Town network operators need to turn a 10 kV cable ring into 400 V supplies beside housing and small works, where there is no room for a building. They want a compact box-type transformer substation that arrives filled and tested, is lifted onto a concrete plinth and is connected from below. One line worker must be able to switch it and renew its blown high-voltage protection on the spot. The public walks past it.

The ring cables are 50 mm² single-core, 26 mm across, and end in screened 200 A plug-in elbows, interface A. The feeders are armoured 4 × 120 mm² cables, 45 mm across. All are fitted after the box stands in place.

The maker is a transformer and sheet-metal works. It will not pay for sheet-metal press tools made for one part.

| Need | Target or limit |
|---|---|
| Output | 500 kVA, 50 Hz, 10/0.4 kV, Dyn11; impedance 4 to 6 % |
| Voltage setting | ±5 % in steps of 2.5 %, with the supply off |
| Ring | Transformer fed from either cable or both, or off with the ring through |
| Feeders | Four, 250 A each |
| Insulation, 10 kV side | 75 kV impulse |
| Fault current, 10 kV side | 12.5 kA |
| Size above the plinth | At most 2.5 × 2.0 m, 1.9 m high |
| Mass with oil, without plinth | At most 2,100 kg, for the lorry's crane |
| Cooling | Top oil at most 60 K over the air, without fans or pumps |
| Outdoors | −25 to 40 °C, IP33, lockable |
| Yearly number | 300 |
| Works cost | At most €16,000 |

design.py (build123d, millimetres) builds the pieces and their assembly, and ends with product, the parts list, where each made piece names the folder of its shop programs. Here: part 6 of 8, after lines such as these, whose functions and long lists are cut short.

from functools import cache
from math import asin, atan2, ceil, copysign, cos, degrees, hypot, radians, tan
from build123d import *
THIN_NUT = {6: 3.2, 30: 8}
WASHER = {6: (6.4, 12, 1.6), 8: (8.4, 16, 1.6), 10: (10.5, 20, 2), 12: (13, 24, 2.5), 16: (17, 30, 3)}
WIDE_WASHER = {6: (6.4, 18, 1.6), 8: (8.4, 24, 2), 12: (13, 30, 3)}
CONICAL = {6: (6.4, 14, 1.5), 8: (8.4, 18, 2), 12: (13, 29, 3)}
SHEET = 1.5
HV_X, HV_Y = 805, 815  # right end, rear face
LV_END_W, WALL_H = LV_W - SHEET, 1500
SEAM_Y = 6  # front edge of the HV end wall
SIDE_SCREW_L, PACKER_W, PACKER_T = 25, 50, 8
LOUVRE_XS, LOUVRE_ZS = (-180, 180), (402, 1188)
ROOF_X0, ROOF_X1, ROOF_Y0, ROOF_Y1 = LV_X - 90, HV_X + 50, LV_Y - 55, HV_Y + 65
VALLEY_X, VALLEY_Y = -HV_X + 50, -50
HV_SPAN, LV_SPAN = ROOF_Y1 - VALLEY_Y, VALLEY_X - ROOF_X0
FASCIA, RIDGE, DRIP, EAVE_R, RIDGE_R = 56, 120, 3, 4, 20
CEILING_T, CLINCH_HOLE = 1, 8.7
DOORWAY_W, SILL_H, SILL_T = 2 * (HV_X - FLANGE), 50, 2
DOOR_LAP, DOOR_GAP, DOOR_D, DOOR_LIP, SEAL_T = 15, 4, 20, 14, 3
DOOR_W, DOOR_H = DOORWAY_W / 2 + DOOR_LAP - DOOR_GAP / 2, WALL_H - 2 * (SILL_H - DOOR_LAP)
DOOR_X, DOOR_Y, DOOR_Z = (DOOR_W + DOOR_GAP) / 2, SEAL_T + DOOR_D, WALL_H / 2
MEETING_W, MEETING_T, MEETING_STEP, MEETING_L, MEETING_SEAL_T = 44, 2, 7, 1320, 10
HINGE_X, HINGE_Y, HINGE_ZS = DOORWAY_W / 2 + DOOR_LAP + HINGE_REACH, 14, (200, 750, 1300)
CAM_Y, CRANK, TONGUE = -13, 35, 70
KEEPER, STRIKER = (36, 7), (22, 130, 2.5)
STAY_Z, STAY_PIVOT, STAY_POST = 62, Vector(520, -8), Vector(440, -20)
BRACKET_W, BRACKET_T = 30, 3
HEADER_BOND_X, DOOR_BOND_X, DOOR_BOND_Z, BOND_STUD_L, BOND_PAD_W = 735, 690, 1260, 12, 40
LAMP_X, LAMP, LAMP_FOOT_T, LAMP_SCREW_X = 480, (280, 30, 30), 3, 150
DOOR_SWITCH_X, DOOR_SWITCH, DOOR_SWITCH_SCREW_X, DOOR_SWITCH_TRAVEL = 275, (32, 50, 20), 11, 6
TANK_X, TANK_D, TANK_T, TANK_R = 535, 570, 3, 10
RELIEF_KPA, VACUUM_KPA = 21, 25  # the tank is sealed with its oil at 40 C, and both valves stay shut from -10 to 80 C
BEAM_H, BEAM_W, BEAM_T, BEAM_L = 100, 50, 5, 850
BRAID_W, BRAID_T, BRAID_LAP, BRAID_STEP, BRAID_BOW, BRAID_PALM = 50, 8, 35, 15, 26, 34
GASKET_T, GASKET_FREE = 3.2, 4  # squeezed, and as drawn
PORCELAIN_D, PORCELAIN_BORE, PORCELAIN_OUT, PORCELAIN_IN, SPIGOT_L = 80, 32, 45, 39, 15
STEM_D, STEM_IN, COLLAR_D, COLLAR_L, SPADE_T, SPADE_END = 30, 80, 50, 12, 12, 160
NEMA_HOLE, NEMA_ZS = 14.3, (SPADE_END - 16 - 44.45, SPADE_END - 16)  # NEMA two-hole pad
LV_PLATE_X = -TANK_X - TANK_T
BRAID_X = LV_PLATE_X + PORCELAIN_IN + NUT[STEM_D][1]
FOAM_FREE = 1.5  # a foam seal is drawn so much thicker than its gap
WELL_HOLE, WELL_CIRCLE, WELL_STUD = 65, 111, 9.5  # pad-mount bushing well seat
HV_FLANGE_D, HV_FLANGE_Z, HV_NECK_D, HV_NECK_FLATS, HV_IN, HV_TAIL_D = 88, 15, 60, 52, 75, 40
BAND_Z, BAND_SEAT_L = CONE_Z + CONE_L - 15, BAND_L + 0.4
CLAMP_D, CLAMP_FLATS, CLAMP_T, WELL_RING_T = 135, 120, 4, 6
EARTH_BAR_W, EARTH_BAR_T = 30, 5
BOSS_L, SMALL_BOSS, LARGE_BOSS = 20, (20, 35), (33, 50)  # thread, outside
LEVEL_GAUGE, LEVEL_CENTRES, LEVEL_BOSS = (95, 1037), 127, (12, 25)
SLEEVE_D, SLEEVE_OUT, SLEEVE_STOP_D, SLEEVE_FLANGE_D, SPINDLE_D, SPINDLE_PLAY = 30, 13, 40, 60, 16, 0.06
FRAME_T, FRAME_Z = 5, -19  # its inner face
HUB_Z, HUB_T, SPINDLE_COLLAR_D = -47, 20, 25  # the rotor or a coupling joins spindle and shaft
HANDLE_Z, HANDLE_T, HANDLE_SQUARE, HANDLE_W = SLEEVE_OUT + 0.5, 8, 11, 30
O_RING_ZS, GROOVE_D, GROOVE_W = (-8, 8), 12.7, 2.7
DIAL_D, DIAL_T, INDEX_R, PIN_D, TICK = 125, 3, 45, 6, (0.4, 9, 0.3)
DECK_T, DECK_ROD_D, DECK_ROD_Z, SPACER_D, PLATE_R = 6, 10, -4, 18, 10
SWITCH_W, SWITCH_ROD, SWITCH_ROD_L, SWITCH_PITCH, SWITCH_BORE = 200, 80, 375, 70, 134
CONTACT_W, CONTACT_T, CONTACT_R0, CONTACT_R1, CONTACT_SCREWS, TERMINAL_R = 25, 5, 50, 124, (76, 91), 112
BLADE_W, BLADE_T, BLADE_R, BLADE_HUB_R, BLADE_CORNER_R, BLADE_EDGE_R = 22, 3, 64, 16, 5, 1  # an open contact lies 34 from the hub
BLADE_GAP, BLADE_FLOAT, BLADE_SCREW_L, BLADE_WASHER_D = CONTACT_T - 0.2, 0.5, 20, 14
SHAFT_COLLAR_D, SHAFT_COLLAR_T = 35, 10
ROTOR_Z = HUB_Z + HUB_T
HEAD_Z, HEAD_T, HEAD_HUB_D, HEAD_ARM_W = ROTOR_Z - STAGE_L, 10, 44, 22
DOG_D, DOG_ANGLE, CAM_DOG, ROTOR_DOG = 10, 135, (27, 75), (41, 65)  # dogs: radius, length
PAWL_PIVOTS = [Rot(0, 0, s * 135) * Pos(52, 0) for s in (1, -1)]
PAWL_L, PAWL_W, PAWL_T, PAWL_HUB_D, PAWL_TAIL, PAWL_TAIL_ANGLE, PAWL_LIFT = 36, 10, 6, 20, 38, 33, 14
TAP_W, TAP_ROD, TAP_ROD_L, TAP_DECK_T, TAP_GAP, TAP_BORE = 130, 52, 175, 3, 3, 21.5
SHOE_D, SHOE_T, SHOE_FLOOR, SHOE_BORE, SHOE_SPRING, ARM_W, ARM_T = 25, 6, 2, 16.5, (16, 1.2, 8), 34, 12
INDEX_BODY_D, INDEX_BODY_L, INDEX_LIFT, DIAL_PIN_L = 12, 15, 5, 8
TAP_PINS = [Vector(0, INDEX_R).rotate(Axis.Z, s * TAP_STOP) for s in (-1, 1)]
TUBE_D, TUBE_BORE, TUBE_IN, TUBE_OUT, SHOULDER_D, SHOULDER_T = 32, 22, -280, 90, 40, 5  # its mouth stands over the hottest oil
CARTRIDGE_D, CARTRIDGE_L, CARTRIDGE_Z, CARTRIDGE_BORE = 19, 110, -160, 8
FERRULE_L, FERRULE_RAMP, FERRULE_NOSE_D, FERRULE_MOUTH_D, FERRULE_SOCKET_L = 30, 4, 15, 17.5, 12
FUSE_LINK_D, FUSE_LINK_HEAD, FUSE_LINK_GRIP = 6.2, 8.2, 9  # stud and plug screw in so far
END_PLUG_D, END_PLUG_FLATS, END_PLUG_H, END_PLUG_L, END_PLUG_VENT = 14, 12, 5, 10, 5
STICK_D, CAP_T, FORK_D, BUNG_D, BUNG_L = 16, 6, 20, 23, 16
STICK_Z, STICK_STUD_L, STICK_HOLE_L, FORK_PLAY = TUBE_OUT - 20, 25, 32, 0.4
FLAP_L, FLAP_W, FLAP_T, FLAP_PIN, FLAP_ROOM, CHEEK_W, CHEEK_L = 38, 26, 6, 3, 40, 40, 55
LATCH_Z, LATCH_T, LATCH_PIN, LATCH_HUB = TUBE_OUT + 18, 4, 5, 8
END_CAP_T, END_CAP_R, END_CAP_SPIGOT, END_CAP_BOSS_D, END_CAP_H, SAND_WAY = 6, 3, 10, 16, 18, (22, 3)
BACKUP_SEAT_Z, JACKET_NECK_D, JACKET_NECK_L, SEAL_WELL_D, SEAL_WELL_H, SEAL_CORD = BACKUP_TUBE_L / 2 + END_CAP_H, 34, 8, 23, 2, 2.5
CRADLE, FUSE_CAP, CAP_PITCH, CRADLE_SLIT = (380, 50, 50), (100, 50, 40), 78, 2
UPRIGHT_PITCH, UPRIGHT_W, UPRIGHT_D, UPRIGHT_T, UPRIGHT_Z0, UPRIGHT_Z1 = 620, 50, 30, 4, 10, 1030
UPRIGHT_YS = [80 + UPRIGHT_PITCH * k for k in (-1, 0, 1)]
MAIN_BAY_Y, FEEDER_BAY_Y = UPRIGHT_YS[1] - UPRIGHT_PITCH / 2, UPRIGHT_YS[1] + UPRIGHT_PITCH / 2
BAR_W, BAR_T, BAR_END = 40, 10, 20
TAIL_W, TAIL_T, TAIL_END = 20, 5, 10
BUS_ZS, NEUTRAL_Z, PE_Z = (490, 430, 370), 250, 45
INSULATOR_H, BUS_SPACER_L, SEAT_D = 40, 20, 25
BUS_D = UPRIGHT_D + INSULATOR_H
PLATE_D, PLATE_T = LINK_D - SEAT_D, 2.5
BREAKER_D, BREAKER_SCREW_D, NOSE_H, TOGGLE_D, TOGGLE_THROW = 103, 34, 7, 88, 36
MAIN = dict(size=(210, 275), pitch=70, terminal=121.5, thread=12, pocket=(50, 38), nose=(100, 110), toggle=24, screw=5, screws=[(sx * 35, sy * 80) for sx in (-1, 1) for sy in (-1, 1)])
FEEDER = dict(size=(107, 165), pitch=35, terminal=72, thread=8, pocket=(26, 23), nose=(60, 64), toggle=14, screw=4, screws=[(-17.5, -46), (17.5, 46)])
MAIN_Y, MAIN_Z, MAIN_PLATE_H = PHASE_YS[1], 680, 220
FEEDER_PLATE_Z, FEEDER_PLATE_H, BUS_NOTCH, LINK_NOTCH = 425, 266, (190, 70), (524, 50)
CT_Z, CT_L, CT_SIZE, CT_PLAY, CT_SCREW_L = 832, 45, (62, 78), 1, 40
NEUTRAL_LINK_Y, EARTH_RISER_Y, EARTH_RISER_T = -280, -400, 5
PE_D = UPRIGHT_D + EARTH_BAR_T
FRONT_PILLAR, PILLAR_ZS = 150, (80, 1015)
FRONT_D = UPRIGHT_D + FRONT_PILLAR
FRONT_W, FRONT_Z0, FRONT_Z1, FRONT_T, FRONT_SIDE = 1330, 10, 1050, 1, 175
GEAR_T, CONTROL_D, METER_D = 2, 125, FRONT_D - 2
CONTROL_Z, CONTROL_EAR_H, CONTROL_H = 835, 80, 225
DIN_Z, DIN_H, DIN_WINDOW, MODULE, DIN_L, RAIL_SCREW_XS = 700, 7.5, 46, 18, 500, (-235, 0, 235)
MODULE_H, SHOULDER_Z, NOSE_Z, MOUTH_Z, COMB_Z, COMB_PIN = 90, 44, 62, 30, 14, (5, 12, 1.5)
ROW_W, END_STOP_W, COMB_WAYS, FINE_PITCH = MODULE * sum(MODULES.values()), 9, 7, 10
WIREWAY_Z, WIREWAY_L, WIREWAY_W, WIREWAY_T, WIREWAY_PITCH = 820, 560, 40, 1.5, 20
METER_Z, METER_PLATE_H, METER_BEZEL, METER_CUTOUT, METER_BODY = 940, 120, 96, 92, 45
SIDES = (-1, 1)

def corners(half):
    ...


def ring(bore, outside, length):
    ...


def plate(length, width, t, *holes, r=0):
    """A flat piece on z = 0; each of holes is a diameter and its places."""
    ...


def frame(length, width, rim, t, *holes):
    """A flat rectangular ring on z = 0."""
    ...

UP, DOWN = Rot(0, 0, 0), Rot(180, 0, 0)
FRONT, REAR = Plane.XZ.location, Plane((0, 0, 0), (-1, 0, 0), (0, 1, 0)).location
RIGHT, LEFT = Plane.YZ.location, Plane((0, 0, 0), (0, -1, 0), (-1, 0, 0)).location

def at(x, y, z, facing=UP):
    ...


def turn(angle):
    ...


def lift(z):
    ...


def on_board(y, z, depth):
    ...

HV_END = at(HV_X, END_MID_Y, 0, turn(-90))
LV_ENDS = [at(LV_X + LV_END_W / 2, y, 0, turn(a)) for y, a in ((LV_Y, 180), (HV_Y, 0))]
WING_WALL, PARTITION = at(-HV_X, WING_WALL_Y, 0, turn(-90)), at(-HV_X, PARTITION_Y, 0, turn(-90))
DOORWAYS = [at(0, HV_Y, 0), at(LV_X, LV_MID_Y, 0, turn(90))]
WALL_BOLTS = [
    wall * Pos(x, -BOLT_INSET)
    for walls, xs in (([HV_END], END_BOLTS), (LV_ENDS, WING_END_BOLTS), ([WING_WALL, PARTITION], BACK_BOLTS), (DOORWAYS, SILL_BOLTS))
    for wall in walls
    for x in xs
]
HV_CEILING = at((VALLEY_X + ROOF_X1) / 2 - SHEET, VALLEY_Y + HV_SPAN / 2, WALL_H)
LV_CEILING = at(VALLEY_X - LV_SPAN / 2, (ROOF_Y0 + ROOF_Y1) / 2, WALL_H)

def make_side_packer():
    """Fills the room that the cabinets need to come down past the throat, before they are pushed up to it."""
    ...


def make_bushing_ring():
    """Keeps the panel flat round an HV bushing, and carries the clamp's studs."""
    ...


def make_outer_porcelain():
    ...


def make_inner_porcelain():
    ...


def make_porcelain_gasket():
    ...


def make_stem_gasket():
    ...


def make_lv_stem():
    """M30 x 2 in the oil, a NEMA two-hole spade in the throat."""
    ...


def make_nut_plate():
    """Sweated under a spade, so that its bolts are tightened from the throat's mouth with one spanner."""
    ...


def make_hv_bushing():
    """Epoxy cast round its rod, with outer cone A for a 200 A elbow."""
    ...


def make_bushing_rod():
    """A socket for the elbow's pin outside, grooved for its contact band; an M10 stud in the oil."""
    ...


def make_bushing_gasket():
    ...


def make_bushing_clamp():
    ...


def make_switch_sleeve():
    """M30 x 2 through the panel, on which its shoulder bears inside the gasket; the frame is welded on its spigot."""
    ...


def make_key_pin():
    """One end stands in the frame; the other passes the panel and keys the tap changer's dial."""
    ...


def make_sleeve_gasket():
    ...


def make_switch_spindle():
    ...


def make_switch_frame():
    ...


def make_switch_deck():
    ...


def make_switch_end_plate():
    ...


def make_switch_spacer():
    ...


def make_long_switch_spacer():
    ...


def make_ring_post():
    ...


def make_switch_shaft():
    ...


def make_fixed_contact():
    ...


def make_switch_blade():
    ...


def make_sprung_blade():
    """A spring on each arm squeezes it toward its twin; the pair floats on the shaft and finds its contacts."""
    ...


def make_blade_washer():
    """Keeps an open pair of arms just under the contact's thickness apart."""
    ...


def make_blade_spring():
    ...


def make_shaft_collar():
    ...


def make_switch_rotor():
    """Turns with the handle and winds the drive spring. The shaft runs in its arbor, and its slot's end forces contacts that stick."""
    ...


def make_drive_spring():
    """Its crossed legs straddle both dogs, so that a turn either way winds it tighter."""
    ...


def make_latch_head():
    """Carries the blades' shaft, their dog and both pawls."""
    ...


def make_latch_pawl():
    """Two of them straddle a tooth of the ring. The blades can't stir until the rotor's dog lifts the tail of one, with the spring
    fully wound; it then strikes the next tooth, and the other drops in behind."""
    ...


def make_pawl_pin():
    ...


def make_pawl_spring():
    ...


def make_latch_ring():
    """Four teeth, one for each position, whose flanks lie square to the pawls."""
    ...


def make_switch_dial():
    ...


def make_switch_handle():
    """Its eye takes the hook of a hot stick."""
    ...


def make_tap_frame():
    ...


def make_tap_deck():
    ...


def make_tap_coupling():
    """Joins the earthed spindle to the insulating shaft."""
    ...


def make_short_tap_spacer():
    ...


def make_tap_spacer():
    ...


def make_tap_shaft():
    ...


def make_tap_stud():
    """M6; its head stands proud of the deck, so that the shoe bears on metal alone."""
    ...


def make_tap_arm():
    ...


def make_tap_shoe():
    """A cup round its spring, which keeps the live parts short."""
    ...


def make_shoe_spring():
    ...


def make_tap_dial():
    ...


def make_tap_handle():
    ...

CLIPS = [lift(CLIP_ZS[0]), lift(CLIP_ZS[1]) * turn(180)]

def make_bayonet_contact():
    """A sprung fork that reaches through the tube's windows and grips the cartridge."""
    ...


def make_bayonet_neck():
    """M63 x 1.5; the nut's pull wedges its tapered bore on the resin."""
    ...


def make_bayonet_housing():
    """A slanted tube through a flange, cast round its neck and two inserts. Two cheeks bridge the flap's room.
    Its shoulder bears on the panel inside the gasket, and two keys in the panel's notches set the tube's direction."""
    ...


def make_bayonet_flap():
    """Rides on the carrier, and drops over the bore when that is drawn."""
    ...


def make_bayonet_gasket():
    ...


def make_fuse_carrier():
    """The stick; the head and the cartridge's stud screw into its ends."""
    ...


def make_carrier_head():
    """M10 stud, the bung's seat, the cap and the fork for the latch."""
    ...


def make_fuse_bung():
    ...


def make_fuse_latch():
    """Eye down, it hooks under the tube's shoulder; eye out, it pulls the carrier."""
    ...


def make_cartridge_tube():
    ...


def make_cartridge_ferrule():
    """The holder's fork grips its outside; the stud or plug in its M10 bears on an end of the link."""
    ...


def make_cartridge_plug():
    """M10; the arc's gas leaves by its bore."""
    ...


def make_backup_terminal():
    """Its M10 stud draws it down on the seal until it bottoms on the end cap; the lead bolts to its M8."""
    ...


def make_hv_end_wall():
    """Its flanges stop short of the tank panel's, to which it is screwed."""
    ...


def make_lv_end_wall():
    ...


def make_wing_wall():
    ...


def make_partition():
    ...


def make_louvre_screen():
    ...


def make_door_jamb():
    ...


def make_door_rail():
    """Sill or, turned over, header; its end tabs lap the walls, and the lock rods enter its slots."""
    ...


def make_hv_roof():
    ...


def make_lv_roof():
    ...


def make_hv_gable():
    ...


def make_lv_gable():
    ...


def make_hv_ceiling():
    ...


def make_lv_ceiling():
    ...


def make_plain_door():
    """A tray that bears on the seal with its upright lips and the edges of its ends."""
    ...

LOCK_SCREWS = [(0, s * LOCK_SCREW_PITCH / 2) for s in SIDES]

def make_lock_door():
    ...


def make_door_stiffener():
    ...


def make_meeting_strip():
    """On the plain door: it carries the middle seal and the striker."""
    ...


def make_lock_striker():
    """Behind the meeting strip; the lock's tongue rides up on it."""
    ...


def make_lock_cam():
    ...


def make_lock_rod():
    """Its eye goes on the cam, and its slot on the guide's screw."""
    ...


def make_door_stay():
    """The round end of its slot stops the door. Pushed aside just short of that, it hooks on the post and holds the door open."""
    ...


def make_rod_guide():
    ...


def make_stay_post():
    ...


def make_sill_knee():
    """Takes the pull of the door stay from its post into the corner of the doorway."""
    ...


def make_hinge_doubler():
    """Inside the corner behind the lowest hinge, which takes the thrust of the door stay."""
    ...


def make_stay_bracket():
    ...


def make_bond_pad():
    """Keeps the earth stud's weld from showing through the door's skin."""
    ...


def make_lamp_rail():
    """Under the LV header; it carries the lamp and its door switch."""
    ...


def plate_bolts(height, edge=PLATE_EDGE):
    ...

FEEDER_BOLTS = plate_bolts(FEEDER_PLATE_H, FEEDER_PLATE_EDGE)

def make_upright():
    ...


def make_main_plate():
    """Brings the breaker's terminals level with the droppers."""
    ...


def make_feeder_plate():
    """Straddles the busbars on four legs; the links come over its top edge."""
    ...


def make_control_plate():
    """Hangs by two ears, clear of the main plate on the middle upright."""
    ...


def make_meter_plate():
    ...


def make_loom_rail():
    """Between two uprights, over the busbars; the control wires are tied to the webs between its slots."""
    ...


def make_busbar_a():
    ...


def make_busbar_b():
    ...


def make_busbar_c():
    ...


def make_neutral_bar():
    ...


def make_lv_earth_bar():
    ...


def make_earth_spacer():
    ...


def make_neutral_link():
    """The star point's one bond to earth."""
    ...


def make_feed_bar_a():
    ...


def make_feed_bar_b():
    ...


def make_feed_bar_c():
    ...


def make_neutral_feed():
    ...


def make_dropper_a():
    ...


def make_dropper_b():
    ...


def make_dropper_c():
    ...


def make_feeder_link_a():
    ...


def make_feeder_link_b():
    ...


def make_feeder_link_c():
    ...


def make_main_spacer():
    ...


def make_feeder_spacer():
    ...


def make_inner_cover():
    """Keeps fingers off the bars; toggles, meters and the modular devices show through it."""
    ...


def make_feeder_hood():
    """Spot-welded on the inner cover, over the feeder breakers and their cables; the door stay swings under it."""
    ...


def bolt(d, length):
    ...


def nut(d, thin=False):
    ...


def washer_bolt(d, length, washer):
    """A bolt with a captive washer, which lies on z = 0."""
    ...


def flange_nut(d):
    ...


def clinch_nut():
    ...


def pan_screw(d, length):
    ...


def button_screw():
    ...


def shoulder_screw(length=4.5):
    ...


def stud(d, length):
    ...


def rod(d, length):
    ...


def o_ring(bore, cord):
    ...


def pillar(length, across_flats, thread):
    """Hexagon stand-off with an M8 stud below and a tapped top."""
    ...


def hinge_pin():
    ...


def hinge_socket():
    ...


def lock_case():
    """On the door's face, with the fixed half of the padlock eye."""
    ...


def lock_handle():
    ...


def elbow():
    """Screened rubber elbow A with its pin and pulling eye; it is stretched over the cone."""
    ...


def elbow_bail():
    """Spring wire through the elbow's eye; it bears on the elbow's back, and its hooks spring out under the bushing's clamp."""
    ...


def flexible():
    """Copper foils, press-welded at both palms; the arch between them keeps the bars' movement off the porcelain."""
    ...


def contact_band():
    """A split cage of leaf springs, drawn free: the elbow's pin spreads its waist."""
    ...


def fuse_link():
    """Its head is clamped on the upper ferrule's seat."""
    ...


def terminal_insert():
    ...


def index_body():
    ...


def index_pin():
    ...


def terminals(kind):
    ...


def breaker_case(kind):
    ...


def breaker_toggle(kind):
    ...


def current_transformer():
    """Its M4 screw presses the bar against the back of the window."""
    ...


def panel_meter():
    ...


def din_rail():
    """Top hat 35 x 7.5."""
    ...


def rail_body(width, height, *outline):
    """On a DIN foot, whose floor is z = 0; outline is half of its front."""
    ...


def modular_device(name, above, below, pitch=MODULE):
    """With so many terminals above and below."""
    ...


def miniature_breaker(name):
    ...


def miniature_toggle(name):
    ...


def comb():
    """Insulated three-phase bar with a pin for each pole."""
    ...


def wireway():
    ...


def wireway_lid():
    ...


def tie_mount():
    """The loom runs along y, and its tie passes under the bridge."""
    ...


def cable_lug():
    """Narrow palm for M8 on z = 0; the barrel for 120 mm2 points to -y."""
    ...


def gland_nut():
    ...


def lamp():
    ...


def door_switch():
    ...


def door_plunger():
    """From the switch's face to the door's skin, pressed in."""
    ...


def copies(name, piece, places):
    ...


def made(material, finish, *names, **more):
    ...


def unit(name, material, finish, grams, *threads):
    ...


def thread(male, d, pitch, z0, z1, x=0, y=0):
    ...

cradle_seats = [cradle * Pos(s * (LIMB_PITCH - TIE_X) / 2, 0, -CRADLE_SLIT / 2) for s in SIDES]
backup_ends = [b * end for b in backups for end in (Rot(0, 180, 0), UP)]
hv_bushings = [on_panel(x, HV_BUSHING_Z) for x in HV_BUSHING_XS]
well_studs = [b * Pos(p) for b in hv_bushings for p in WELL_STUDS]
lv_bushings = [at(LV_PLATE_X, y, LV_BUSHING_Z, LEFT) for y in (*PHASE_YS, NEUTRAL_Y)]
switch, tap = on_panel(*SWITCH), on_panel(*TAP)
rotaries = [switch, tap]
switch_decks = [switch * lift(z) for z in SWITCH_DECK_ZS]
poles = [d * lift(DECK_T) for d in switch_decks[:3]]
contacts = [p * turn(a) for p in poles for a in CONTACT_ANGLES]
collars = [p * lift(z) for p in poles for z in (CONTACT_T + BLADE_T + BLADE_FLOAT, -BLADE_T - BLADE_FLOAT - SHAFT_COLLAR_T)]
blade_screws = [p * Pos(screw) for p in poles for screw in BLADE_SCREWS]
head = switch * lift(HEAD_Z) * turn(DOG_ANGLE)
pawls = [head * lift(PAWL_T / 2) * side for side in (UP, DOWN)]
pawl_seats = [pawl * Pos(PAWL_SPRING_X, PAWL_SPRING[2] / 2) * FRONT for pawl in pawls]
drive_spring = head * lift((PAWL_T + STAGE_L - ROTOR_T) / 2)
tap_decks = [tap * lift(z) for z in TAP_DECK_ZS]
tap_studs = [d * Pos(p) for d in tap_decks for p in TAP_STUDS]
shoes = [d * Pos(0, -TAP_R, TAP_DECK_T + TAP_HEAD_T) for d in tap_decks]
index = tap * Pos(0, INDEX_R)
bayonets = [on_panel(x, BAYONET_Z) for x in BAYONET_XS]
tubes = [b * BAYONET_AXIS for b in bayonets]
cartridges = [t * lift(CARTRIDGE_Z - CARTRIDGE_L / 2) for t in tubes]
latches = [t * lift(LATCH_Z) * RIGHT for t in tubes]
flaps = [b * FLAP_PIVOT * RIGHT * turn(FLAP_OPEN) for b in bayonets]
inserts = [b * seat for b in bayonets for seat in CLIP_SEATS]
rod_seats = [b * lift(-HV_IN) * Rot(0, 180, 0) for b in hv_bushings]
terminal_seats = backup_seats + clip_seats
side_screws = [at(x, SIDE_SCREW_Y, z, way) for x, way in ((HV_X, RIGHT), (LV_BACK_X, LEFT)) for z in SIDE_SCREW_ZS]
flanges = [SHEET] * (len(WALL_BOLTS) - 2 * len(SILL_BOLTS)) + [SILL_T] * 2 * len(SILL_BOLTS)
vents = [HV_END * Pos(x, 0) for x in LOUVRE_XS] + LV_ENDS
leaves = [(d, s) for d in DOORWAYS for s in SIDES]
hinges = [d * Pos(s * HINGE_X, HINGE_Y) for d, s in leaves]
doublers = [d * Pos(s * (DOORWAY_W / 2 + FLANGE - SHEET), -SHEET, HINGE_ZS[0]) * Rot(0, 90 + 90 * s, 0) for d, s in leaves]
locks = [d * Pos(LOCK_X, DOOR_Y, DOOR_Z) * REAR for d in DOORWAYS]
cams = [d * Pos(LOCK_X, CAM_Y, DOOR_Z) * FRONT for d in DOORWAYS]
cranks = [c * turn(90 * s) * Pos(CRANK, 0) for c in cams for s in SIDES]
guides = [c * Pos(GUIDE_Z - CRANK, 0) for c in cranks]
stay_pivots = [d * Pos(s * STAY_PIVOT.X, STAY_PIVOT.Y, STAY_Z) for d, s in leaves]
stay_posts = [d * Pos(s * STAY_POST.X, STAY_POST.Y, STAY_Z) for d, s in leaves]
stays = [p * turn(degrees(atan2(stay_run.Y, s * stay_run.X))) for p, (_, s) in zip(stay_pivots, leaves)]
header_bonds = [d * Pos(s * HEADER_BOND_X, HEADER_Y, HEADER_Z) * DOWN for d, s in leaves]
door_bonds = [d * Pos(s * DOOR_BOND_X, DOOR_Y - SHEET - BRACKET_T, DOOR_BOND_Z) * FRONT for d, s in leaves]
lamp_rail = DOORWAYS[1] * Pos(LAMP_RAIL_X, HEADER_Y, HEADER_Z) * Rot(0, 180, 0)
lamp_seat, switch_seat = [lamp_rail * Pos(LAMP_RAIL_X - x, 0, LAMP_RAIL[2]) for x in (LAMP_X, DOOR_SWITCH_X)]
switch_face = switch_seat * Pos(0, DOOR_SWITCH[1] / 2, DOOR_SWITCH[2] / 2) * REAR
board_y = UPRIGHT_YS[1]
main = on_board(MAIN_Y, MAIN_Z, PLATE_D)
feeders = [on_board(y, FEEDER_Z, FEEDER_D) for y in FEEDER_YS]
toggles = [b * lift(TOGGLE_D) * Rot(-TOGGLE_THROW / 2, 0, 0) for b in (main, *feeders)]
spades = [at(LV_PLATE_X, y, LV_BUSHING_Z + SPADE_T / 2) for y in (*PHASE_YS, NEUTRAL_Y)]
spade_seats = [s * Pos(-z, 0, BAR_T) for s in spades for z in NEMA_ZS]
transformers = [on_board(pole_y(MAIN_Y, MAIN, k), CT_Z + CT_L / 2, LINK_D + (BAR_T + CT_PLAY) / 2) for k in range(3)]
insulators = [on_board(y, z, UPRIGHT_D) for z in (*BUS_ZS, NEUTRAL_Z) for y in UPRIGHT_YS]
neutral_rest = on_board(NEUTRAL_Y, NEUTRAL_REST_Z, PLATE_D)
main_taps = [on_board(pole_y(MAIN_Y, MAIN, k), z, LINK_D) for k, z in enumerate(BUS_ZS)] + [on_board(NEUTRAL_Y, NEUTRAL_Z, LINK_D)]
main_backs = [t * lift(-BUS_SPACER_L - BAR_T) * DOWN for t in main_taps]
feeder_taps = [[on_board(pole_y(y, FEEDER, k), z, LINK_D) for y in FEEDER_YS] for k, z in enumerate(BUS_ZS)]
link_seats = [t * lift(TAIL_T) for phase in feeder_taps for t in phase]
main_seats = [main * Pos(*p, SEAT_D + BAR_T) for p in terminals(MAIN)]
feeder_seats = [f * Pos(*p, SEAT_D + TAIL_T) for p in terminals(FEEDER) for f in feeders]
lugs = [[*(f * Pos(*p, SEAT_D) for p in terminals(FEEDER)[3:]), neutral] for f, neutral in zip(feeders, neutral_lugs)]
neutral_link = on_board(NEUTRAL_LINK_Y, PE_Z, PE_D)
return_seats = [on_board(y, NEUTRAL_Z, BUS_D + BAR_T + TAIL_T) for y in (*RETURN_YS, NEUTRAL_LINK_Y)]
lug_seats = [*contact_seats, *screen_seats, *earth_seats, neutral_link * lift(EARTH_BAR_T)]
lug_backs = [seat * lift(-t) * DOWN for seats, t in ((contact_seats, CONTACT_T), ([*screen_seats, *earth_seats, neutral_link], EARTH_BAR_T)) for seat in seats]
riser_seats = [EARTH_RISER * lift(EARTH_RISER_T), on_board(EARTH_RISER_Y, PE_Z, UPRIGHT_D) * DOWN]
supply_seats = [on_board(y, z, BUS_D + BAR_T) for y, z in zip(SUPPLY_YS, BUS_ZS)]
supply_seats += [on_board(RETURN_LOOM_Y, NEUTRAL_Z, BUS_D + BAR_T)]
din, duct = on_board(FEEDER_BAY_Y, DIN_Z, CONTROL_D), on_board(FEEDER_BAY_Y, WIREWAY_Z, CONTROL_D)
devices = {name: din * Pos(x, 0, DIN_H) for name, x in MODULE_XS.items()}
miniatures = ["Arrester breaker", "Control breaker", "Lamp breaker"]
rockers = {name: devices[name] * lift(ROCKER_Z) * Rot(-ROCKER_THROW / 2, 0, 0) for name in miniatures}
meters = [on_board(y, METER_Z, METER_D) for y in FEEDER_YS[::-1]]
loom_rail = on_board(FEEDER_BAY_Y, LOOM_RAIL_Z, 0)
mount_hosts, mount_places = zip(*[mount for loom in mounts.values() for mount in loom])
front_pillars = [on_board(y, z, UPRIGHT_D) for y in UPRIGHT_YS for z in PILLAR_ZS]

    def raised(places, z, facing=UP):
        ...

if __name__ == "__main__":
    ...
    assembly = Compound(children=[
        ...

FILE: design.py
        *copies("Backup O-ring", o_ring(END_CAP_BOSS_D, SEAL_CORD), raised(backup_ends, BACKUP_SEAT_Z + SEAL_WELL_H / 2)),  # Backup O-ring
        *copies("Backup terminal", make_backup_terminal(), raised(backup_ends, BACKUP_SEAT_Z)),  # Backup terminal
        *copies("Cradle washer", ring(*WASHER[12]), cradle_seats),  # Cradle washer
        *copies("Cradle bolt", bolt(12, 70), raised(cradle_seats, WASHER[12][2])),  # Cradle bolt
        *copies("Cradle nut", nut(12), raised(cradle_seats, CRADLE_SLIT / 2 - CRADLE[2] - BEAM_T, DOWN)),  # Cradle nut
        *copies("Outer porcelain", make_outer_porcelain(), lv_bushings),  # Outer porcelain
        *copies("Inner porcelain", make_inner_porcelain(), lv_bushings),  # Inner porcelain
        *copies("Porcelain gasket", make_porcelain_gasket(), lv_bushings + raised(lv_bushings, -TANK_T - GASKET_T)),  # Porcelain gasket
        *copies("Stem gasket", make_stem_gasket(), raised(lv_bushings, PORCELAIN_OUT)),  # Stem gasket
        *copies("LV stem", make_lv_stem(), lv_bushings),  # LV stem
        *copies("Nut plate", make_nut_plate(), [s * Pos(-sum(NEMA_ZS) / 2, 0, -SPADE_T) * DOWN for s in spades]),  # Nut plate
        *copies("Stem nut", nut(STEM_D), raised(lv_bushings, -PORCELAIN_IN, DOWN)),  # Stem nut
        *copies("Lead nut", nut(STEM_D), raised(lv_bushings, LV_PLATE_X - BRAID_X - BRAID_T, DOWN)),  # Lead nut
        *copies("HV bushing", make_hv_bushing(), hv_bushings),  # HV bushing
        *copies("Bushing rod", make_bushing_rod(), hv_bushings),  # Bushing rod
        *copies("Contact band", contact_band(), raised(hv_bushings, BAND_Z)),  # Contact band
        *copies("Bushing gasket", make_bushing_gasket(), hv_bushings),  # Bushing gasket
        *copies("Bushing clamp", make_bushing_clamp(), raised(hv_bushings, HV_FLANGE_Z)),  # Bushing clamp
        *copies("Bushing ring", make_bushing_ring(), hv_bushings),  # Bushing ring
        *copies("Bushing stud", stud(WELL_STUD, 25), raised(well_studs, WELL_RING_T)),  # Bushing stud
        *copies("Bushing nut", nut(WELL_STUD), raised(well_studs, HV_FLANGE_Z + CLAMP_T)),  # Bushing nut
        *copies("Rod washer", ring(*WASHER[10]), rod_seats),  # Rod washer
        *copies("Rod nut", nut(10), raised(rod_seats, WASHER[10][2])),  # Rod nut
        *copies("Terminal bolt", washer_bolt(8, 12, CONICAL[8]), terminal_seats),  # Terminal bolt
        *copies("Lug bolt", washer_bolt(8, 25, CONICAL[8]), lug_seats),  # Lug bolt
        *copies("Lug nut", flange_nut(8), lug_backs),  # Lug nut
        *copies("Elbow", elbow(), hv_bushings),  # Elbow
        *copies("Elbow bail", elbow_bail(), hv_bushings),  # Elbow bail
        *copies("Switch sleeve", make_switch_sleeve(), rotaries),  # Switch sleeve
        *copies("Sleeve gasket", make_sleeve_gasket(), raised(rotaries, -TANK_T - GASKET_T)),  # Sleeve gasket
        *copies("Sleeve nut", nut(SLEEVE_D, thin=True), raised(rotaries, DIAL_T)),  # Sleeve nut
        *copies("Key pin", make_key_pin(), [switch * Pos(0, -SWITCH_ROD), tap * Pos(0, -TAP_ROD)]),  # Key pin
        *copies("Switch spindle", make_switch_spindle(), rotaries),  # Switch spindle
        *copies("Spindle O-ring", o_ring(12, 2), [r * lift(z) for r in rotaries for z in O_RING_ZS]),  # Spindle O-ring
        *copies("Handle washer", ring(*WIDE_WASHER[6]), raised(rotaries, HANDLE_Z + HANDLE_T)),  # Handle washer
        *copies("Handle bolt", bolt(6, 12), raised(rotaries, HANDLE_Z + HANDLE_T + WIDE_WASHER[6][2])),  # Handle bolt
        *copies("Dial pin", stud(PIN_D, DIAL_PIN_L), [tap * Pos(p) * lift(DIAL_T) for p in TAP_PINS]),  # Dial pin
        switch * lift(FRAME_Z) * make_switch_frame(),  # Switch frame-1
        *copies("Switch deck", make_switch_deck(), switch_decks[:3]),  # Switch deck
        switch_decks[3] * make_switch_end_plate(),  # Switch end plate-1
        *copies("Long switch spacer", make_long_switch_spacer(), [switch_decks[0] * Pos(*p, DECK_T) for p in corners(SWITCH_ROD)]),  # Long switch spacer
        *copies("Switch spacer", make_switch_spacer(), [d * Pos(*p, DECK_T) for d in switch_decks[1:] for p in corners(SWITCH_ROD)]),  # Switch spacer
        *copies("Switch rod", rod(DECK_ROD_D, SWITCH_ROD_L), [switch * Pos(*p, DECK_ROD_Z) for p in corners(SWITCH_ROD)]),  # Switch rod
        *copies("Switch rod nut", nut(DECK_ROD_D), [end * Pos(p) for end in (switch * lift(FRAME_Z + FRAME_T), switch_decks[3] * DOWN) for p in corners(SWITCH_ROD)]),  # Switch rod nut
        *copies("Fixed contact", make_fixed_contact(), contacts),  # Fixed contact
        *copies("Contact screw", pan_screw(6, 12), [c * Pos(r, 0, -DECK_T) * DOWN for c in contacts for r in CONTACT_SCREWS]),  # Contact screw
        switch * make_switch_shaft(),  # Switch shaft-1
        *copies("Switch blade", make_switch_blade(), raised(poles, CONTACT_T)),  # Switch blade
        *copies("Sprung blade", make_sprung_blade(), raised(poles, -BLADE_T)),  # Sprung blade
        *copies("Blade washer", make_blade_washer(), blade_screws),  # Blade washer
        *copies("Blade spring", make_blade_spring(), raised(blade_screws, -BLADE_T, DOWN)),  # Blade spring
        *copies("Blade screw", shoulder_screw(BLADE_SCREW_L), raised(blade_screws, CONTACT_T, DOWN)),  # Blade screw
        *copies("Shaft collar", make_shaft_collar(), collars + raised(switch_decks[3:], (DECK_T - SHAFT_COLLAR_T) / 2)),  # Shaft collar
        switch * lift(ROTOR_Z) * make_switch_rotor(),  # Switch rotor-1
        head * Pos(ROTOR_DOG[0], 0, 1) * stud(DOG_D, ROTOR_DOG[1]),  # Rotor dog-1
        drive_spring * make_drive_spring(),  # Drive spring-1
        head * Pos(CAM_DOG[0], 0, -HEAD_T) * stud(DOG_D, CAM_DOG[1]),  # Cam dog-1
        head * make_latch_head(),  # Latch head-1
        *copies("Latch pawl", make_latch_pawl(), pawls),  # Latch pawl
        *copies("Pawl pin", make_pawl_pin(), [head * pivot for pivot in PAWL_PIVOTS]),  # Pawl pin
        pawl_seats[0] * make_pawl_spring(),  # Pawl spring-1
        switch * lift(HEAD_Z) * make_latch_ring(),  # Latch ring-1
        *copies("Ring post", make_ring_post(), [switch * Pos(*p, HEAD_Z + PAWL_T) for p in corners(SWITCH_ROD)]),  # Ring post
        switch * make_switch_dial(),  # Switch dial-1
        switch * lift(HANDLE_Z) * make_switch_handle(),  # Switch handle-1
        tap * lift(FRAME_Z) * make_tap_frame(),  # Tap frame-1
        *copies("Tap deck", make_tap_deck(), tap_decks),  # Tap deck
        *copies("Short tap spacer", make_short_tap_spacer(), [tap_decks[0] * Pos(*p, TAP_DECK_T) for p in corners(TAP_ROD)]),  # Short tap spacer
        *copies("Tap spacer", make_tap_spacer(), [d * Pos(*p, TAP_DECK_T) for d in tap_decks[1:] for p in corners(TAP_ROD)]),  # Tap spacer
        *copies("Tap rod", rod(DECK_ROD_D, TAP_ROD_L), [tap * Pos(*p, DECK_ROD_Z) for p in corners(TAP_ROD)]),  # Tap rod
        *copies("Tap rod nut", nut(DECK_ROD_D), [end * Pos(p) for end in (tap * lift(FRAME_Z + FRAME_T), tap_decks[2] * DOWN) for p in corners(TAP_ROD)]),  # Tap rod nut
        *copies("Tap stud", make_tap_stud(), tap_studs),  # Tap stud
        *copies("Tap stud nut", nut(6, thin=True), raised(tap_studs, 0, DOWN)),  # Tap stud nut
        *copies("Tap lead nut", nut(6, thin=True), raised(tap_studs, -THIN_NUT[6], DOWN)),  # Tap lead nut
        tap * make_tap_shaft(),  # Tap shaft-1
        tap * lift(HUB_Z) * make_tap_coupling(),  # Tap coupling-1
        *copies("Tap arm", make_tap_arm(), raised(tap_decks, TAP_DECK_T + TAP_GAP)),  # Tap arm
        *copies("Tap shoe", make_tap_shoe(), shoes),  # Tap shoe
        *copies("Shoe spring", make_shoe_spring(), raised(shoes, SHOE_FLOOR)),  # Shoe spring
        tap * make_tap_dial(),  # Tap dial-1
        tap * lift(HANDLE_Z) * make_tap_handle(),  # Tap handle-1
        index * index_body(),  # Index body-1
        index * index_pin(),  # Index pin-1
        *copies("Bayonet housing", make_bayonet_housing(), bayonets),  # Bayonet housing
        *copies("Bayonet neck", make_bayonet_neck(), bayonets),  # Bayonet neck
        *copies("Terminal insert", terminal_insert(), inserts),  # Terminal insert
        *copies("Bayonet flap", make_bayonet_flap(), flaps),  # Bayonet flap
        *copies("Flap pin", stud(FLAP_PIN, CHEEK_W), raised(flaps, -CHEEK_W / 2)),  # Flap pin
        *copies("Bayonet contact", make_bayonet_contact(), [t * clip for t in tubes for clip in CLIPS]),  # Bayonet contact
        *copies("Bayonet gasket", make_bayonet_gasket(), raised(bayonets, -TANK_T - GASKET_T)),  # Bayonet gasket
        *copies("Bayonet nut", gland_nut(), bayonets),  # Bayonet nut
        *copies("Fuse carrier", make_fuse_carrier(), tubes),  # Fuse carrier
        *copies("Carrier head", make_carrier_head(), tubes),  # Carrier head
        *copies("Fuse bung", make_fuse_bung(), raised(tubes, TUBE_OUT - BUNG_L)),  # Fuse bung
        *copies("Cartridge stud", stud(10, FUSE_LINK_GRIP + STICK_STUD_L), raised(tubes, CARTRIDGE_Z - FUSE_LINK_GRIP)),  # Cartridge stud
        *copies("Cartridge ferrule", make_cartridge_ferrule(), [c * end * lift(-CARTRIDGE_L / 2) for c in cartridges for end in (DOWN, UP)]),  # Cartridge ferrule
        *copies("Cartridge tube", make_cartridge_tube(), raised(cartridges, FERRULE_L - FERRULE_SOCKET_L - CARTRIDGE_L / 2)),  # Cartridge tube
        *copies("Fuse link", fuse_link(), cartridges),  # Fuse link
        *copies("Cartridge plug", make_cartridge_plug(), raised(cartridges, FUSE_LINK_GRIP - END_PLUG_L - CARTRIDGE_L / 2, DOWN)),  # Cartridge plug
        *copies("Fuse latch", make_fuse_latch(), latches),  # Fuse latch
        *copies("Latch pin", stud(LATCH_PIN, FORK_D), raised(latches, -FORK_D / 2)),  # Latch pin
        HV_END * make_hv_end_wall(),  # HV end wall-1
        *copies("LV end wall", make_lv_end_wall(), LV_ENDS),  # LV end wall
        WING_WALL * make_wing_wall(),  # Wing wall-1
        PARTITION * make_partition(),  # Partition-1
        at(-HV_X, HV_Y, 0) * make_door_jamb(),  # Door jamb-1
        *copies("Door rail", make_door_rail(), DOORWAYS + raised(DOORWAYS, WALL_H, Rot(0, 180, 0))),  # Door rail
        *copies("Louvre screen", make_louvre_screen(), [v * Pos(0, -SHEET, z) * FRONT for v in vents for z in LOUVRE_ZS]),  # Louvre screen
        *copies("Wall bolt", washer_bolt(8, 16, WIDE_WASHER[8]), [place * lift(t) for place, t in zip(WALL_BOLTS, flanges)]),  # Wall bolt
        *copies("Side screw", button_screw(), side_screws),  # Side screw
        at(HV_X - SHEET - PACKER_T, SEAM_Y + PACKER_W / 2, WALL_H / 2, RIGHT) * make_side_packer(),  # Side packer-1
        *copies("Side nut", flange_nut(8), raised(side_screws[:4], -SHEET - PACKER_T - TANK_T, DOWN) + raised(side_screws[4:], -SHEET - TANK_T, DOWN)),  # Side nut
        at(VALLEY_X, VALLEY_Y, WALL_H - DRIP) * make_hv_roof(),  # HV roof-1
        at(VALLEY_X, VALLEY_Y, WALL_H - DRIP, turn(-90)) * make_lv_roof(),  # LV roof-1
        at(ROOF_X1 - SHEET, VALLEY_Y + HV_SPAN / 2, WALL_H - DRIP, RIGHT) * make_hv_gable(),  # HV gable-1
        at(VALLEY_X - LV_SPAN / 2, ROOF_Y0 + SHEET, WALL_H - DRIP, FRONT) * make_lv_gable(),  # LV gable-1
        HV_CEILING * make_hv_ceiling(),  # HV ceiling-1
        LV_CEILING * make_lv_ceiling(),  # LV ceiling-1
        *copies("Roof nut", clinch_nut(), raised(WALL_BOLTS, WALL_H + CEILING_T)),  # Roof nut
        *copies("Roof bolt", washer_bolt(6, 16, WIDE_WASHER[6]), [place * lift(WALL_H - t) * DOWN for place, t in zip(WALL_BOLTS, flanges)]),  # Roof bolt
        *copies("Door seal", frame(DOORWAY_W + 2 * DOOR_LAP, DOOR_H + DOOR_LAP, DOOR_LAP, FOAM_FREE * SEAL_T), raised(DOORWAYS, DOOR_Z, REAR)),  # Door seal
        *copies("Plain door", make_plain_door(), [d * Pos(-DOOR_X, DOOR_Y, DOOR_Z) for d in DOORWAYS]),  # Plain door
        *copies("Lock door", make_lock_door(), [d * Pos(DOOR_X, DOOR_Y, DOOR_Z) for d in DOORWAYS]),  # Lock door
        *copies("Door stiffener", make_door_stiffener(), [d * Pos(s * DOOR_X, DOOR_Y - SHEET, DOOR_Z) * turn(180) for d, s in leaves]),  # Door stiffener
        *copies("Meeting strip", make_meeting_strip(), [d * Pos(0, SEAL_T, DOOR_Z) for d in DOORWAYS]),  # Meeting strip

        *copies("Meeting seal", plate(DOOR_LAP, MEETING_L, MEETING_SEAL_T), [d * Pos(DOOR_GAP + DOOR_LAP / 2, SEAL_T - MEETING_STEP, DOOR_Z) * REAR for d in DOORWAYS]),  # Meeting seal
        *copies("Lock striker", make_lock_striker(), [d * Pos((MEETING_W - STRIKER[0]) / 2, SEAL_T - MEETING_STEP - MEETING_T, DOOR_Z) * FRONT for d in DOORWAYS]),  # Lock striker
        *copies("Hinge doubler", make_hinge_doubler(), doublers),  # Hinge doubler
        *copies("Hinge pin", hinge_pin(), [h * lift(z) for h in hinges for z in HINGE_ZS]),  # Hinge pin
        *copies("Hinge socket", hinge_socket(), [h * lift(z) * turn(-90 * s) for h, (_, s) in zip(hinges, leaves) for z in HINGE_ZS]),  # Hinge socket
        *copies("Lock case", lock_case(), locks),  # Lock case
        *copies("Lock handle", lock_handle(), locks),  # Lock handle
        *copies("Lock screw", pan_screw(5, 8), [lock * Pos(*p, -SHEET) * DOWN for lock in locks for p in LOCK_SCREWS]),  # Lock screw
        *copies("Lock cam", make_lock_cam(), raised(locks, CAM_Y - DOOR_Y)),  # Lock cam
        *copies("Cam washer", ring(*WIDE_WASHER[6]), cams),  # Cam washer
        *copies("Cam bolt", bolt(6, 12), raised(cams, WIDE_WASHER[6][2])),  # Cam bolt
        *copies("Lock rod", make_lock_rod(), cranks),  # Lock rod
        *copies("Crank screw", shoulder_screw(), cranks),  # Crank screw
        *copies("Rod guide", make_rod_guide(), raised(guides, CAM_Y + SHEET - DOOR_Y)),  # Rod guide
        *copies("Guide screw", shoulder_screw(), guides),  # Guide screw
        *copies("Stay bracket", make_stay_bracket(), stay_pivots),  # Stay bracket
        *copies("Stay post", make_stay_post(), raised(stay_posts, 0, DOWN)),  # Stay post
        *copies("Sill knee", make_sill_knee(), [post * lift(SILL_H - STAY_Z) * turn(90 - 90 * s) for post, (_, s) in zip(stay_posts, leaves)]),  # Sill knee
        *copies("Door stay", make_door_stay(), stays),  # Door stay
        *copies("Bracket screw", shoulder_screw(), stay_pivots),  # Bracket screw
        *copies("Post screw", shoulder_screw(), stay_posts),  # Post screw
        *copies("Bond pad", make_bond_pad(), raised(door_bonds, -BRACKET_T)),  # Bond pad
        *copies("Bond stud", stud(6, BOND_STUD_L), header_bonds + door_bonds),  # Bond stud
        *copies("Bond washer", ring(*WASHER[6]), header_bonds + door_bonds),  # Bond washer
        *copies("Bond nut", nut(6), raised(header_bonds + door_bonds, WASHER[6][2])),  # Bond nut
        lamp_rail * make_lamp_rail(),  # Lamp rail-1
        lamp_seat * lamp(),  # Lamp-1
        *copies("Lamp screw", pan_screw(4, 8), [lamp_seat * Pos(s * LAMP_SCREW_X, 0, LAMP_FOOT_T) for s in SIDES]),  # Lamp screw
        switch_seat * door_switch(),  # Door switch-1
        switch_face * door_plunger(),  # Door plunger-1
        *copies("Door switch screw", pan_screw(4, 25), [switch_seat * Pos(s * DOOR_SWITCH_SCREW_X, 0, DOOR_SWITCH[2]) for s in SIDES]),  # Door switch screw
        *copies("Upright", make_upright(), [on_board(y, 0, 0) for y in UPRIGHT_YS]),  # Upright
        loom_rail * make_loom_rail(),  # Loom rail-1
        on_board(MAIN_BAY_Y, MAIN_Z, UPRIGHT_D) * make_main_plate(),  # Main plate-1
        on_board(FEEDER_BAY_Y, FEEDER_PLATE_Z, UPRIGHT_D) * make_feeder_plate(),  # Feeder plate-1
        *copies("Main plate bolt", bolt(8, 16), [on_board(MAIN_BAY_Y, MAIN_Z, UPRIGHT_D + PLATE_T) * Pos(p) for p in plate_bolts(MAIN_PLATE_H)]),  # Main plate bolt
        *copies("Feeder plate bolt", bolt(8, 16), [on_board(FEEDER_BAY_Y, FEEDER_PLATE_Z, UPRIGHT_D + PLATE_T) * Pos(p) for p in FEEDER_BOLTS]),  # Feeder plate bolt
        main * breaker_case(MAIN),  # Main breaker-1
        toggles[0] * breaker_toggle(MAIN),  # Main toggle-1
        *copies("Main screw", pan_screw(MAIN["screw"], 40), [main * Pos(*p, BREAKER_SCREW_D) for p in MAIN["screws"]]),  # Main screw
        *copies("Feeder breaker", breaker_case(FEEDER), feeders),  # Feeder breaker
        *copies("Feeder toggle", breaker_toggle(FEEDER), toggles[1:]),  # Feeder toggle
        *copies("Feeder screw", pan_screw(FEEDER["screw"], 40), [f * Pos(*p, BREAKER_SCREW_D) for f in feeders for p in FEEDER["screws"]]),  # Feeder screw
        spades[0] * make_feed_bar_a(),  # Feed bar A-1
        spades[1] * make_feed_bar_b(),  # Feed bar B-1
        spades[2] * make_feed_bar_c(),  # Feed bar C-1
        spades[3] * make_neutral_feed(),  # Neutral feed-1
        neutral_rest * pillar(SEAT_D, 27, 8),  # Neutral insulator-1
        neutral_rest * lift(-PLATE_T) * DOWN * nut(8),  # Insulator nut-1
        neutral_rest * lift(SEAT_D + BAR_T) * bolt(8, 20),  # Neutral bolt-1
        *copies("Current transformer", current_transformer(), transformers),  # Current transformer
        *copies("Bar clamp screw", pan_screw(4, CT_SCREW_L), raised(transformers, (BAR_T - CT_PLAY) / 2 + CT_SCREW_L)),  # Bar clamp screw
        *copies("Flexible", flexible(), spades),  # Flexible
        *copies("Spade bolt", washer_bolt(12, 40, CONICAL[12]), spade_seats),  # Spade bolt
        *copies("Main washer", ring(*CONICAL[12]), main_seats),  # Main washer
        *copies("Main bolt", bolt(12, 30), raised(main_seats, CONICAL[12][2])),  # Main bolt
        *copies("Bar insulator", pillar(INSULATOR_H, 32, 8), insulators),  # Bar insulator
        *copies("Insulator bolt", bolt(8, 20), raised(insulators, INSULATOR_H + BAR_T)),  # Insulator bolt
        on_board(board_y, BUS_ZS[0], BUS_D) * make_busbar_a(),  # Busbar A-1
        on_board(board_y, BUS_ZS[1], BUS_D) * make_busbar_b(),  # Busbar B-1
        on_board(board_y, BUS_ZS[2], BUS_D) * make_busbar_c(),  # Busbar C-1
        on_board(board_y, NEUTRAL_Z, BUS_D) * make_neutral_bar(),  # Neutral bar-1
        on_board(board_y, PE_Z, UPRIGHT_D) * make_lv_earth_bar(),  # LV earth bar-1
        *copies("LV earth bolt", bolt(8, 16), [on_board(y, PE_Z, UPRIGHT_D + EARTH_BAR_T) for y in UPRIGHT_YS]),  # LV earth bolt
        on_board(EARTH_RISER_Y, PE_Z, PE_D) * make_earth_spacer(),  # Earth spacer-1
        *copies("Riser washer", ring(*WASHER[10]), riser_seats),  # Riser washer
        riser_seats[0] * lift(WASHER[10][2]) * bolt(10, 40),  # Riser bolt-1
        riser_seats[1] * lift(WASHER[10][2]) * nut(10),  # Riser nut-1
        neutral_link * make_neutral_link(),  # Neutral link-1
        *copies("Cable lug", cable_lug(), [lug for cable in lugs for lug in cable]),  # Cable lug
        *copies("Return bolt", washer_bolt(8, 20, CONICAL[8]), return_seats),  # Return bolt
        *copies("Supply bolt", washer_bolt(6, 12, CONICAL[6]), supply_seats),  # Supply bolt
        main_taps[0] * make_dropper_a(),  # Dropper A-1
        main_taps[1] * make_dropper_b(),  # Dropper B-1
        main_taps[2] * make_dropper_c(),  # Dropper C-1
        *copies("Main spacer", make_main_spacer(), raised(main_taps, -BUS_SPACER_L)),  # Main spacer
        *copies("Dropper washer", ring(*CONICAL[12]), raised(main_taps, BAR_T) + main_backs),  # Dropper washer
        *copies("Dropper bolt", bolt(12, 60), raised(main_taps, BAR_T + CONICAL[12][2])),  # Dropper bolt
        *copies("Dropper nut", nut(12), raised(main_backs, CONICAL[12][2])),  # Dropper nut
        *copies("Feeder link A", make_feeder_link_a(), feeder_taps[0]),  # Feeder link A
        *copies("Feeder link B", make_feeder_link_b(), feeder_taps[1]),  # Feeder link B
        *copies("Feeder link C", make_feeder_link_c(), feeder_taps[2]),  # Feeder link C
        *copies("Feeder spacer", make_feeder_spacer(), raised(link_seats, -TAIL_T - BUS_SPACER_L)),  # Feeder spacer
        *copies("Link bolt", washer_bolt(8, 40, CONICAL[8]), link_seats),  # Link bolt
        *copies("Feeder bolt", washer_bolt(8, 20, CONICAL[8]), feeder_seats),  # Feeder bolt
        on_board(FEEDER_BAY_Y, CONTROL_Z, UPRIGHT_D) * make_control_plate(),  # Control plate-1
        on_board(FEEDER_BAY_Y, METER_Z, UPRIGHT_D) * make_meter_plate(),  # Meter plate-1
        *copies("Gear plate bolt", bolt(8, 16), [on_board(FEEDER_BAY_Y, z, UPRIGHT_D + GEAR_T) * Pos(p) for z, h in ((CONTROL_Z, CONTROL_EAR_H), (METER_Z, METER_PLATE_H)) for p in plate_bolts(h)]),  # Gear plate bolt
        din * din_rail(),  # DIN rail-1
        duct * wireway(),  # Wiring duct-1
        duct * wireway_lid(),  # Duct lid-1
        *copies("Rail screw", pan_screw(4, 8), [seat * Pos(x, 0) for seat in (din * lift(1), duct * lift(WIREWAY_T)) for x in RAIL_SCREW_XS]),  # Rail screw
        devices["Surge arrester"] * modular_device("Surge arrester", 3, 1),  # Surge arrester-1
        devices["Arrester breaker"] * miniature_breaker("Arrester breaker"),  # Arrester breaker-1
        rockers["Arrester breaker"] * miniature_toggle("Arrester breaker"),  # Arrester toggle-1
        devices["Control breaker"] * miniature_breaker("Control breaker"),  # Control breaker-1
        rockers["Control breaker"] * miniature_toggle("Control breaker"),  # Control toggle-1
        devices["Lamp breaker"] * miniature_breaker("Lamp breaker"),  # Lamp breaker-1
        rockers["Lamp breaker"] * miniature_toggle("Lamp breaker"),  # Lamp toggle-1
        devices["Control breaker"] * Pos(-MODULE, -MODULE_H / 2, COMB_Z) * comb(),  # Comb busbar-1
        devices["Energy meter"] * modular_device("Energy meter", 12, 0, FINE_PITCH),  # Energy meter-1
        devices["Neutral block"] * modular_device("Neutral block", 2, 1, FINE_PITCH),  # Neutral block-1
        devices["Test block"] * modular_device("Test block", 6, 7, FINE_PITCH),  # Test block-1
        *copies("Rail stop", rail_body(END_STOP_W, 50, (25, 30), (0, 30)), [din * Pos(s * (ROW_W + END_STOP_W) / 2, 0, DIN_H) for s in SIDES]),  # Rail stop
        *copies("Tie mount", tie_mount(), mount_places),  # Tie mount
        *copies("Cover pillar", pillar(FRONT_PILLAR, 13, 6), front_pillars),  # Cover pillar
        on_board(board_y, 0, FRONT_D) * make_inner_cover(),  # Inner cover-1
        on_board(FEEDER_BAY_Y, 0, FRONT_D + FRONT_T) * make_feeder_hood(),  # Feeder hood-1
        *copies("Cover screw", pan_screw(6, 12), raised(front_pillars, FRONT_PILLAR + FRONT_T)),  # Cover screw
        *copies("Ammeter", panel_meter(), meters[1:]),  # Ammeter
        meters[0] * panel_meter(),  # Voltmeter-1
    ])

    GREEN, BLACK, ZINC, TIN = "#4d7c6b paint", "#36363b paint", "zinc steel", "tin"
    BOARD, GRP, WOOD, RUBBER = "#c39a5e plastic", "#c9c46a plastic", "beech", "black rubber"
    STEEL, STRONG_STEEL, SHEET_STEEL, COPPER = "mild steel S235", "structural steel S355", "steel DC01", "copper ETP"
    base_rails = ["Rear rail", "Left rail", "Wing end rail", "Wing rail", "Right rail", "Middle rail", "Tank rail", "Front rail"]
    feed_bars = ["Feed bar A", "Feed bar B", "Feed bar C"]
    busbars = ["Busbar A", "Busbar B", "Busbar C", "Neutral bar"]
    links = ["Dropper A", "Dropper B", "Dropper C", "Feeder link A", "Feeder link B", "Feeder link C"]
    leads = ["Lead A", "Lead B", "Lead C"]
    small_thread, large_thread = thread(True, SMALL_BOSS[0], 1.5, 0, -16), thread(True, LARGE_BOSS[0], 2, 0, -16)
    shoulder = unit("shoulder screw 8 x 4.5, M6", "stainless steel 304", "stainless steel", 7, thread(True, 6, 1, 0, -6))
    HINGE, LOCK, INDEX = "three-knuckle weld-on hinge 16 x 100", "padlockable L-handle with 8 mm square and detent", "index plunger 6, M12 x 1.5"
    RELIEF_VALVE, BALL_VALVE = f"pressure relief valve {RELIEF_KPA} kPa with pull ring, M20 x 1.5", "ball valve DN20, M33 x 2"
    MAIN_MCCB, FEEDER_MCCB = "moulded-case circuit breaker 3P 400 V 800 A 50 kA", "moulded-case circuit breaker 3P 400 V 250 A 35 kA"
    MCBS = {name: f"miniature circuit breaker {rating} 15 kA, with rail clip" for name, rating in zip(miniatures, ("3P 400 V 40 A", "3P 400 V 6 A", "1P 230 V 6 A"))}
    LIMIT_SWITCH, LEVEL_GAUGE = "door switch with sprung plunger, normally closed, 250 V 6 A", f"column oil level gauge, centres {LEVEL_CENTRES}, with seals"

    def stand_off(name, material, finish, grams, length, d, pitch):
        return unit(name, material, finish, grams, thread(True, 8, 1.25, 0, -10), thread(False, d, pitch, length, length - 14))

    def washered(d, pitch, length, kind, washer, grams):
        return unit(f"hexagon bolt M{d} x {length} with captive {kind} washer", "bolt steel 23MnB4", ZINC, grams, thread(True, d, pitch, washer[d][2] - length, 0))

    def breaker_threads(kind, pitch):
        return [thread(False, kind["thread"], pitch, SEAT_D, SEAT_D - 20, *p) for p in terminals(kind)]

    pieces = {
        **made("concrete", "#dcdad8 concrete", "Plinth"),
        **made(STEEL, BLACK, *base_rails, "Base corner", "Bearer", "Anchor sleeve", "Earth pad", "Earth riser"),
        **made(SHEET_STEEL, BLACK, "HV floor", "LV floor"),
        **made(STEEL, GREEN, "Tank floor", "Tank panel", "Tank shell", "Pocket wrap", "Pocket cheek", "Panel rib", "End rib", "Long rim bar", "Short rim bar"),
        **made(STEEL, GREEN, "Fin tie", "Guard bar", "Hook pad", "Lifting hook", "Throat half", "Bushing ring", "Small boss", "Large boss", "Earth boss"),
        **made(STEEL, GREEN, "Locating pin", "Key pin", "Wall lug", "Stand boss", "Cable rail", "Tank lid", "Lid lug", "Upright", "Rod guide", "Stay post", "Stay bracket"),
        **made(STEEL, GREEN, "Long gasket stop", "Short gasket stop", "Lamp rail", "Loom rail", "Sill knee", "Bond pad"),
        **made(STEEL, GREEN, "Door jamb", "Door rail", "Hinge doubler", "Meeting strip", "Lock striker"),
        **made(STEEL, GREEN, "Panel bar", "End girder", "Front girder", "Lid rib", "Fin stay", "Side fin stay", "Side fin tie"),
        **made(STEEL, GREEN, "Level boss", "Throat flange", "Side packer", "Long pocket strip", "Short pocket strip"),
        **made(STRONG_STEEL, GREEN, "Fin wall", "Side fin wall"),
        **made(SHEET_STEEL, GREEN, "Fin guard", "Lid cover", "Drip tray", "HV end wall", "LV end wall", "Wing wall", "Partition", "Louvre screen"),
        **made(SHEET_STEEL, GREEN, "Plain door", "Lock door", "Door stiffener", "Solid fin"),
        **made(SHEET_STEEL, GREEN, "HV roof", "LV roof", "HV gable", "LV gable", "HV ceiling", "LV ceiling"),
        **made("stainless steel 304", GREEN, "Bushing plate"),
        **made("stainless steel 304", "stainless steel", "Switch dial", "Tap dial", "Fuse latch", "Parking stand"),
